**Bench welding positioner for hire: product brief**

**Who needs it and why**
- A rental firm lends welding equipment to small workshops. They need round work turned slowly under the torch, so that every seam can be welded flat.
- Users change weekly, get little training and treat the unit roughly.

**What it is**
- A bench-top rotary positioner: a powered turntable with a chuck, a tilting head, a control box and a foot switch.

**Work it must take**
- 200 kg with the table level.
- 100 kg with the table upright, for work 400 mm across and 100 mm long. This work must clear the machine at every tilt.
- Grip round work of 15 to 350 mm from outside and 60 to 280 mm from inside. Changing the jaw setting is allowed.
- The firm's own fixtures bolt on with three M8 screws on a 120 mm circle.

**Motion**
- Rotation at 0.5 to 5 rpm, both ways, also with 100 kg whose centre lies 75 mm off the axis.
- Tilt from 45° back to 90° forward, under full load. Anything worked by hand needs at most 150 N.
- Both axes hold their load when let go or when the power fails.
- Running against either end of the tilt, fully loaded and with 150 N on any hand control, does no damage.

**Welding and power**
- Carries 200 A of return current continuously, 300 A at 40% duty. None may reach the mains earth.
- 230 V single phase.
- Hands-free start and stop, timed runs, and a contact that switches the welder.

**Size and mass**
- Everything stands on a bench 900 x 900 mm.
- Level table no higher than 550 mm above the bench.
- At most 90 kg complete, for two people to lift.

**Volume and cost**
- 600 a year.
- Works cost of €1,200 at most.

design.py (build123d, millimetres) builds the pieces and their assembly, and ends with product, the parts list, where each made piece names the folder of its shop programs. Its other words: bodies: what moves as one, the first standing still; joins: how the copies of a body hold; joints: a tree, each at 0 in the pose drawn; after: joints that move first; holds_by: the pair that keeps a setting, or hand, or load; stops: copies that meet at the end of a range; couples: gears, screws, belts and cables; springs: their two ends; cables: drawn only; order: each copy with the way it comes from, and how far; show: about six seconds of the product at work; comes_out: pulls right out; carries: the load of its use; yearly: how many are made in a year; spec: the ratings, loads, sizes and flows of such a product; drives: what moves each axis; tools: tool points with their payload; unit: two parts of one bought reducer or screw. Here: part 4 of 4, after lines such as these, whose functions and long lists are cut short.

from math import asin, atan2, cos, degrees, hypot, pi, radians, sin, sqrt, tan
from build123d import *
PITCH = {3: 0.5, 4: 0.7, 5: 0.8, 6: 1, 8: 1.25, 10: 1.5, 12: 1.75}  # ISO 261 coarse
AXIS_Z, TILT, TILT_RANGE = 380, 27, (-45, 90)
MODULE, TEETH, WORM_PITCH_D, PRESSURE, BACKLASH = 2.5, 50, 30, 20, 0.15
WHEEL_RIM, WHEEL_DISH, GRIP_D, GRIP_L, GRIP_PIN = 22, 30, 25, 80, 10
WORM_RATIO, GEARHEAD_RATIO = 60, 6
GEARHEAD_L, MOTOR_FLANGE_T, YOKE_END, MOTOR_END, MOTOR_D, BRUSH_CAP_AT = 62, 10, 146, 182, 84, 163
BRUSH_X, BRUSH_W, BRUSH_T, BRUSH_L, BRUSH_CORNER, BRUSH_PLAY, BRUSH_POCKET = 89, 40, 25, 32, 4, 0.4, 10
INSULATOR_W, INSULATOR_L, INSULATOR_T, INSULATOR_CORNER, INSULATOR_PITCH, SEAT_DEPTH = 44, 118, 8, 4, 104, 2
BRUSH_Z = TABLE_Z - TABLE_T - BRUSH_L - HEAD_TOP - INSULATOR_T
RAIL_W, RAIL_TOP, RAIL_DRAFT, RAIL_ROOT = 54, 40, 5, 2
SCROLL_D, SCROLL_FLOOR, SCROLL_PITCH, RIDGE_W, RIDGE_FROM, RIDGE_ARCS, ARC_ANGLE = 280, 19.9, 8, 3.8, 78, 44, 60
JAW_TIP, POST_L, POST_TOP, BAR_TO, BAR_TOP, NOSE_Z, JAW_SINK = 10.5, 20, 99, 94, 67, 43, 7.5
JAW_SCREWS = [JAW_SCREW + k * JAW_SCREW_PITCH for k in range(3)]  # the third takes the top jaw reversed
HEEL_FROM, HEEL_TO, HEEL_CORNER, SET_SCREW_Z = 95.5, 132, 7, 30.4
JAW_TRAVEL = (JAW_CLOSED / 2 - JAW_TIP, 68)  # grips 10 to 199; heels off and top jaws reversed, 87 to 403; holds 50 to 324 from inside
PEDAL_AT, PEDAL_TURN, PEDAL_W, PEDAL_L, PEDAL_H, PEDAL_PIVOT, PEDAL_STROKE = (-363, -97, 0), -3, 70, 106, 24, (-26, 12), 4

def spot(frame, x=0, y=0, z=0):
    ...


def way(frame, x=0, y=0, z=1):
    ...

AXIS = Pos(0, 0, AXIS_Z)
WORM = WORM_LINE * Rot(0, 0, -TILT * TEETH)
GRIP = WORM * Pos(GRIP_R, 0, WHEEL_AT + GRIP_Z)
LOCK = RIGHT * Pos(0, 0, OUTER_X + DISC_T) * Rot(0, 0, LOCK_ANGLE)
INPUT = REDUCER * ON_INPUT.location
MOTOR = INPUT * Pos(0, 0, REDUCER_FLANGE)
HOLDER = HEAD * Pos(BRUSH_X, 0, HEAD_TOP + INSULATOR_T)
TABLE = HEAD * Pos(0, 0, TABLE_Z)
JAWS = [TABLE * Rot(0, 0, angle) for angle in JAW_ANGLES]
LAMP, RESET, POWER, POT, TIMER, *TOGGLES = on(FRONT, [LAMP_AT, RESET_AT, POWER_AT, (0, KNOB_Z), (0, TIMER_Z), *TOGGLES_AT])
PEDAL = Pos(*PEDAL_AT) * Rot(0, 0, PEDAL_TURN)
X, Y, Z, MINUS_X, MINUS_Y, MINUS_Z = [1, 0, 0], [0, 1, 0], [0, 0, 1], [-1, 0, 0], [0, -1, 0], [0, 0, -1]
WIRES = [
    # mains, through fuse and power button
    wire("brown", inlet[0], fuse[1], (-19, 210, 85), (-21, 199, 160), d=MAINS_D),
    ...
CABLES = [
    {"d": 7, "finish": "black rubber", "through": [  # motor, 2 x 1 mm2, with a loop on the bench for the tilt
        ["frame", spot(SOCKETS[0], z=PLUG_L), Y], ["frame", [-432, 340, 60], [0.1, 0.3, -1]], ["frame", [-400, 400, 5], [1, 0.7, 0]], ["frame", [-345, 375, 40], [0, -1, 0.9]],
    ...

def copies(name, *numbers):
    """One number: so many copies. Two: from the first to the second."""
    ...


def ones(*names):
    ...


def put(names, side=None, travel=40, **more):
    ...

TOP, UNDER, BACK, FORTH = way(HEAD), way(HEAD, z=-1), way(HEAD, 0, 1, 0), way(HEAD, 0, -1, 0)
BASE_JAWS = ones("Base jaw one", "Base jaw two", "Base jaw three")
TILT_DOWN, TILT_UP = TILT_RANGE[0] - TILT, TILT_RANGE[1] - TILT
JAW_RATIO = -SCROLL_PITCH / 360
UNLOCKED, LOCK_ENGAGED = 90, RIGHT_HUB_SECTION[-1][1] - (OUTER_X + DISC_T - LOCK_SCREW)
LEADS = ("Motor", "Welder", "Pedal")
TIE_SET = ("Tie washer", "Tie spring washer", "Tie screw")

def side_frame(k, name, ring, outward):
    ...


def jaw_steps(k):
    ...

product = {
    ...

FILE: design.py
    "joins": [
        # MIG fillet welds; the stop ring's, of leg 3, runs round ring, bar and horns, and leaves their tips free
        ["Left upright-1", "Foot-1", "weld"], ["Left upright-1", "Pivot ring-1", "weld"], ["Right upright-1", "Foot-2", "weld"], ["Right upright-1", "Stop ring-1", "weld"],
        *[[name, "Head shell-1", "weld"] for name in ones("Left end plate", "Right end plate", "Bearing boss")],
        # The spindle bearing's outer ring is a push fit between shoulder and cap. Screws of frame, head, table and chuck that have no spring washer
        # go in with thread locker, but for those of the top jaws and heels
        ["Trunnion outer ring-1", "Left hub-1", "press"], ["Trunnion outer ring-2", "Right hub-1", "press"],
        *[[inner, "Front worm block-1", "press"] for inner in ("Front worm bush-1", "Block dowel-1")],
        *[[inner, "Rear worm block-1", "press"] for inner in ("Rear worm bush-1", "Block dowel-2")],
        ["Wheel dowel-1", "Right hub-1", "press"], ["Table dowel-1", "Spindle-1", "press"], ["Bearing inner ring-1", "Spindle-1", "press"],
        *[[dowel, "Worm wheel-1", "press"] for dowel in copies("Stop dowel", 2)],
        ["Spindle key-1", "Spindle-1", "press"], ["Handwheel key-1", "Handwheel shaft-1", "press"], ["Cross pin-1", "Tilt worm-1", "press"], ["Oiler-1", "Chuck body-1", "press"],
        *[[nut, "Box chassis-1", "press"] for nut in copies("Clinch nut", 6) + copies("Spacer stud", 3) + ones("Earth stud", "Transformer stud")],
        ["Earth stud-2", "Box cover-1", "press"], *[[part, "Drive tray-1", "press"] for part in copies("Clinch nut", 7, 8) + copies("Lid nut", 2) + copies("Board standoff", 4)],
        ["Power terminal-1", "Drive board-1", "solder"], ["Control terminal-1", "Drive board-1", "solder"],
        ["Timer clip-1", "Timer-1", "clamp"], ["Power contacts-1", "Power button-1", "clamp"], ["Speed knob-1", "Potentiometer shaft-1", "press"],
    ],
    "joints": [
        {"name": "handwheel", "type": "hinge", "on": "frame", "moves": "tilt worm", "at": spot(WORM), "axis": MINUS_Y, "range": [TILT_DOWN * TEETH, TILT_UP * TEETH], "after": {"lock": UNLOCKED}},
        {"name": "tilt", "type": "hinge", "on": "frame", "moves": "head", "at": spot(AXIS), "axis": X, "range": [TILT_DOWN, TILT_UP], "holds_by": ones("Tilt worm", "Worm wheel")},
        {"name": "grip", "type": "hinge", "on": "tilt worm", "moves": "grip", "at": spot(GRIP, z=GRIP_L / 2), "axis": Y},
        {"name": "lock", "type": "screw", "on": "head", "moves": "lock", "at": spot(LOCK), "axis": X, "pitch": PITCH[10], "range": [0, 360 * LOCK_ENGAGED / PITCH[10]], "comes_out": True, "holds_by": ["Lock lever-1", "Trunnion disc-2"]},
        {"name": "rotation", "type": "hinge", "on": "head", "moves": "table", "at": spot(TABLE), "axis": TOP},
        {"name": "reducer input", "type": "hinge", "on": "head", "moves": "reducer input", "at": spot(INPUT), "axis": BACK},
        {"name": "rotor", "type": "hinge", "on": "head", "moves": "rotor", "at": spot(MOTOR, z=YOKE_END), "axis": BACK},
        {"name": "scroll", "type": "hinge", "on": "table", "moves": "scroll", "at": spot(TABLE, z=SCROLL_FLOOR), "axis": TOP, "range": [JAW_TRAVEL[1] / JAW_RATIO, JAW_TRAVEL[0] / JAW_RATIO]},
        *[{"name": f"jaw {k}", "type": "slide", "on": "table", "moves": f"jaw {k}", "at": spot(jaw, JAW_SCREWS[2], 0, SET_SCREW_Z), "axis": way(jaw, 1, 0, 0), "range": list(JAW_TRAVEL)} for k, jaw in enumerate(JAWS, 1)],
        {"name": "speed", "type": "hinge", "on": "frame", "moves": "knob", "at": spot(POT), "axis": Y, "range": [0, 270]},
        {"name": "pedal", "type": "hinge", "on": "frame", "moves": "treadle", "at": spot(PEDAL, 0, *PEDAL_PIVOT), "axis": way(PEDAL, 1, 0, 0), "range": [0, PEDAL_STROKE], "holds_by": "hand"},
    ],
    "stops": [{"joint": "tilt", "at": end, "between": ones("Stop arm", "Stop ring")} for end in (TILT_DOWN, TILT_UP)] + [{"joint": "pedal", "at": PEDAL_STROKE, "between": ones("Pedal treadle", "Pedal base")}],
    "couples": [
        {"follows": "tilt", "drive": "handwheel", "ratio": 1 / TEETH, "between": ones("Worm wheel", "Tilt worm")},
        {"follows": "reducer input", "drive": "rotation", "ratio": WORM_RATIO, "between": ones("Reducer worm", "Reducer wheel"), "unit": True},
        {"follows": "rotor", "drive": "reducer input", "ratio": GEARHEAD_RATIO, "between": ones("Motor rotor", "Gearhead shaft"), "unit": True},
        *[{"follows": f"jaw {k}", "drive": "scroll", "ratio": JAW_RATIO, "between": [base, "Scroll-1"]} for k, base in enumerate(BASE_JAWS, 1)],
    ],
    # 0.64 N m x 360 x 0.4 efficiency = 92 N m at 5 rpm
    "drives": [{"joint": "rotation", "by": ones("Motor stator", "Motor rotor"), "rated": 90, "peak": 150, "speed": 30, "brake": False}],
    "tools": [{"on": "Chuck body-1", "at": spot(TABLE, z=RAIL_TOP), "payload_kg": 200}],
    "springs": [{"copy": "Brush spring-1", "from": ["head", spot(HOLDER, z=-SEAT_DEPTH)], "to": ["head", spot(HOLDER, z=BRUSH_Z + BRUSH_POCKET)]}],
    "cables": CABLES + WIRES,
    "order": [
        side_frame(1, "Left upright-1", "Pivot ring-1", -1), side_frame(2, "Right upright-1", "Stop ring-1", 1),
        {"group": "tie rods", "steps": [put(copies("Tie rod", 3)), put(copies("Tie shim", 3), MINUS_X), put(copies("Tie shim", 4, 6), X)]},
        put("@side 1"), put("@tie rods", X), *[put(copies(name, 3), MINUS_X) for name in TIE_SET],
        put("@side 2", X, 60), *[put(copies(name, 4, 6), X) for name in TIE_SET],
        put(copies("Box stud", 3), MINUS_X), put(copies("Stud screw", 3), X),
        {"group": "front block", "steps": [put("Front worm block-1"), put("Front worm bush-1", Y), put("Block dowel-1", X)]},
        {"group": "rear block", "steps": [put("Rear worm block-1"), put("Rear worm bush-1", Y), put("Block dowel-2", X)]},
        {"group": "worm", "steps": [
            put("Tilt worm-1"), *[put(names, Y, 120) for names in (ones("Thrust race", "Thrust seat"), "@rear block", ["Thrust race-2", "Thrust seat-2"], *copies("Worm nut", 2))],
            put("@front block", MINUS_Y), put("Handwheel shaft-1", Y), *[put(name, way(WORM, 1, 0, 0)) for name in ones("Cross pin", "Handwheel key")]]},
        put("@worm", MINUS_X), put("Worm strap-1", X),
        *[put(copies(f"{end} block {name}", count), X) for end, count in (("Rear", 4), ("Front", 2)) for name in ("washer", "screw")],
        {"group": "left hub", "steps": [put("Left hub-1"), put(ones("Trunnion outer ring", "Trunnion inner ring"), MINUS_X)]},
        {"group": "right hub", "steps": [put("Right hub-1"), put(["Trunnion outer ring-2", "Trunnion inner ring-2"], X), put("Wheel dowel-1", X)]},
        {"group": "worm wheel", "steps": [put("Worm wheel-1"), put(copies("Stop dowel", 2), X)]},
        {"group": "brush gear", "steps": [
            put("Brush holder-1"), put("Brush insulator-1", UNDER), put(copies("Holder screw", 2), UNDER), put("Brush spring-1", TOP, 60), put("Earth brush-1", TOP),
            *[put(f"{name}-{k}", side) for k, side in ((1, FORTH), (2, BACK)) for name in ("Brush lug", "Lug spring washer", "Lug screw")],
            *[put(name, BACK) for name in ones("Return washer", "Return spring washer", "Return screw")]]},
        {"group": "spindle", "steps": [put("Spindle-1"), put("Table dowel-1", TOP), put("Bearing cap-1", UNDER, 150), put(ones("Bearing outer ring", "Bearing inner ring"), UNDER, 150), put("Spindle key-1", X)]},
        {"group": "head", "steps": [
            put("Head shell-1"), put("Bearing boss-1", TOP), put("Left end plate-1", MINUS_X), put("Right end plate-1", X),
            put("@left hub", MINUS_X), put(copies("Hub screw", 4), MINUS_X), put("@right hub", X), put("@worm wheel", X), put(copies("Wheel screw", 4), X),
            put("Stop arm-1", X), put("Stop screw-1", X), put("Lock lining-1", X),
            put(ones("Reducer case", "Reducer wheel", "Reducer worm"), UNDER, 120), put(copies("Reducer screw", 4), TOP, 60),
            put("@spindle", TOP, 170), put(copies("Cap screw", 4), TOP), *[put(name, UNDER) for name in ones("End washer", "Spindle spring washer", "Spindle screw")],
            put(ones("Gearhead case", "Gearhead shaft", "Gearhead key", "Motor stator", "Motor rotor", "Motor end cap") + copies("Motor brush", 2), BACK, 80), put(copies("Motor screw", 4), BACK, 200),
            put("@brush gear", TOP), put(copies("Insulator washer", 2), TOP), put(copies("Insulator screw", 2), TOP)]},
        {"group": "left trunnion", "steps": [put("Trunnion disc-1"), put("Setting ring-1", X)]},
        put("@head", Z, 200), put("@left trunnion", MINUS_X, 60), put("Trunnion disc-2", X, 60),
        *[put(copies(name, *span), side) for span, side in (((1, 4), MINUS_X), ((5, 8), X)) for name in ("Disc washer", "Disc spring washer", "Disc screw")],
        put("Lock lever-1", X, 90), put(ones("Handwheel", "Handwheel grip"), Y), *[put(name, Y) for name in ones("Handwheel washer", "Handwheel spring washer", "Handwheel screw")],
        put("Table-1", TOP), put(copies("Table screw", 4), TOP),
        {"group": "scroll", "steps": [put("Scroll-1"), put(copies("Chuck lever", 2), UNDER), put(copies("Lever screw", 4), UNDER)]},
        {"group": "chuck", "steps": [put("Chuck body-1"), put("Oiler-1", TOP), *[put(base, way(jaw, 1, 0, 0), 120) for base, jaw in zip(BASE_JAWS, JAWS)],
                                     put("@scroll", UNDER), put("Back plate-1", UNDER), put(copies("Back plate screw", 3), UNDER), *[step for k in (1, 2, 3) for step in jaw_steps(k)]]},
        put("@chuck", TOP), put(copies("Chuck bolt", 3), TOP, 60),
        {"group": "board", "steps": [put("Drive board-1"), put(ones("Power terminal", "Control terminal"), MINUS_X)]},
        {"group": "drive", "steps": [put("Drive tray-1"), put(copies("Clinch nut", 7, 8), MINUS_X), put("Lid nut-1", MINUS_Y, 10), put("Lid nut-2", Y, 10), put(copies("Board standoff", 4), X),
                                     put("@board", MINUS_X, 60), put(copies("Board screw", 4), MINUS_X, 60), put("Drive lid-1", MINUS_X), put("Lid screw-1", Y), put("Lid screw-2", MINUS_Y)]},
        {"group": "cover", "steps": [put("Box cover-1"), put("Earth stud-2", Z), *[put(name, MINUS_Z) for name in ("Earth washer-2", "Earth lug-3", "Earth nut-3")],
                                     put("Carry handle-1", Z), put(copies("Handle screw", 2), Z, 60), put(copies("Handle washer", 2), MINUS_Z), put(copies("Handle nut", 2), MINUS_Z)]},
        {"group": "control box", "steps": [
            put("Box chassis-1"), put(copies("Clinch nut", 4), X, 10), put(copies("Clinch nut", 5, 6), MINUS_Z, 10),
            put("Earth stud-1", Y), put("Transformer stud-1", MINUS_Z, 60), *[put(name, MINUS_Y) for name in ("Earth washer-1", "Earth lug-1", "Earth nut-1", "Earth lug-2", "Earth nut-2")],
            put(copies("Spacer stud", 3), MINUS_X), put(copies("Box spacer", 3), X),
            *[put(name, path=[[0, -45, 0], [-130, -45, 0]]) for name in ("Toggle switch-4", "Motor breaker-1")], put(copies("Panel nut", 7, 8), Y),
            put("Mains inlet-1", Y), put(copies("Inlet screw", 2), Y), put(copies("Inlet nut", 2), MINUS_Y),
            put([f"{name} socket-1" for name in LEADS], Y), put(copies("Socket nut", 3), MINUS_Y), put("Fuse holder-1", Y, 50), put("Panel nut-6", MINUS_Y, 50),
            put(ones("Pilot lamp", "Pilot lens"), MINUS_Y), put(ones("Reset button", "Reset cap"), MINUS_Y), put(copies("Panel nut", 4, 5), Y),
            put(ones("Power button", "Power cap"), MINUS_Y), put("Socket nut-4", Y),
            *[put(toggle, path=[[0, 62, 0], [-130, 62, 0]]) for toggle in ones("Power contacts") + copies("Toggle switch", 3)], put(copies("Panel nut", 3), MINUS_Y),
            put(ones("Potentiometer", "Potentiometer shaft"), path=[[0, 62, 0], [-130, 62, 0]]), put("Potentiometer nut-1", MINUS_Y), put(ones("Speed knob", "Knob cap"), MINUS_Y),
            put(ones("Timer", "Timer display", "Timer cover"), MINUS_Y, 110), put("Timer clip-1", Y, 105),
            put("Transformer-1", path=[[0, 0, 50], [-130, 0, 50]]), put("Transformer washer-1", Z), put("Transformer nut-1", Z),
            *[put([f"Relay socket-{k}", f"Relay-{k}"], MINUS_X, 130) for k in (1, 2)], put(copies("Relay screw", 4), X), put(copies("Relay nut", 4), MINUS_X, 130),
            put("@drive", MINUS_X, 130), put(copies("Tray screw", 2), X),
            put("@cover", [-1, 0, 1], 60), put(copies("Cover screw", 4), MINUS_X), put(copies("Cover screw", 5, 6), Z), put([f"{name} plug-1" for name in LEADS], Y)]},
        put("@control box", Z, 300), put(ones("Pedal base", "Pedal treadle", "Pedal pin"), Z),
    ],
    "show": [
        {"move": {"scroll": -540}, "seconds": 1}, {"move": {"lock": UNLOCKED}, "seconds": 0.4}, {"move": {"handwheel": TILT_UP * TEETH}, "seconds": 1.2},
        {"move": {"handwheel": -TILT * TEETH}, "seconds": 1.5}, {"move": {"lock": 0, "speed": 200}, "seconds": 0.4}, {"move": {"pedal": PEDAL_STROKE}, "seconds": 0.2},
        {"move": {"rotation": 240}, "seconds": 2.5, "steady": True},
    ],
    "carries": [{"on": ["Chuck body-1"], "newtons": 1960}],
    "spec": {
        "grams": 76300, "volts": 230, "watts": 140, "mates": [["Table-1", "PCD 120"]],  # the mass is with table, chuck and box
        "work": [{"drive": "handwheel", "by": "hand", "out": "tilt", "travel": TILT_RANGE[1] - TILT_RANGE[0], "newtons": 255000}],
        "loads": [{"joint": "tilt", "newton_metres": 255}, {"on": "Chuck body-1", "newtons": 981, "way": FORTH, "at": spot(TABLE, z=BAR_TOP + 50)}],  # 100 kg, 400 across and 100 long, table upright
    },
}
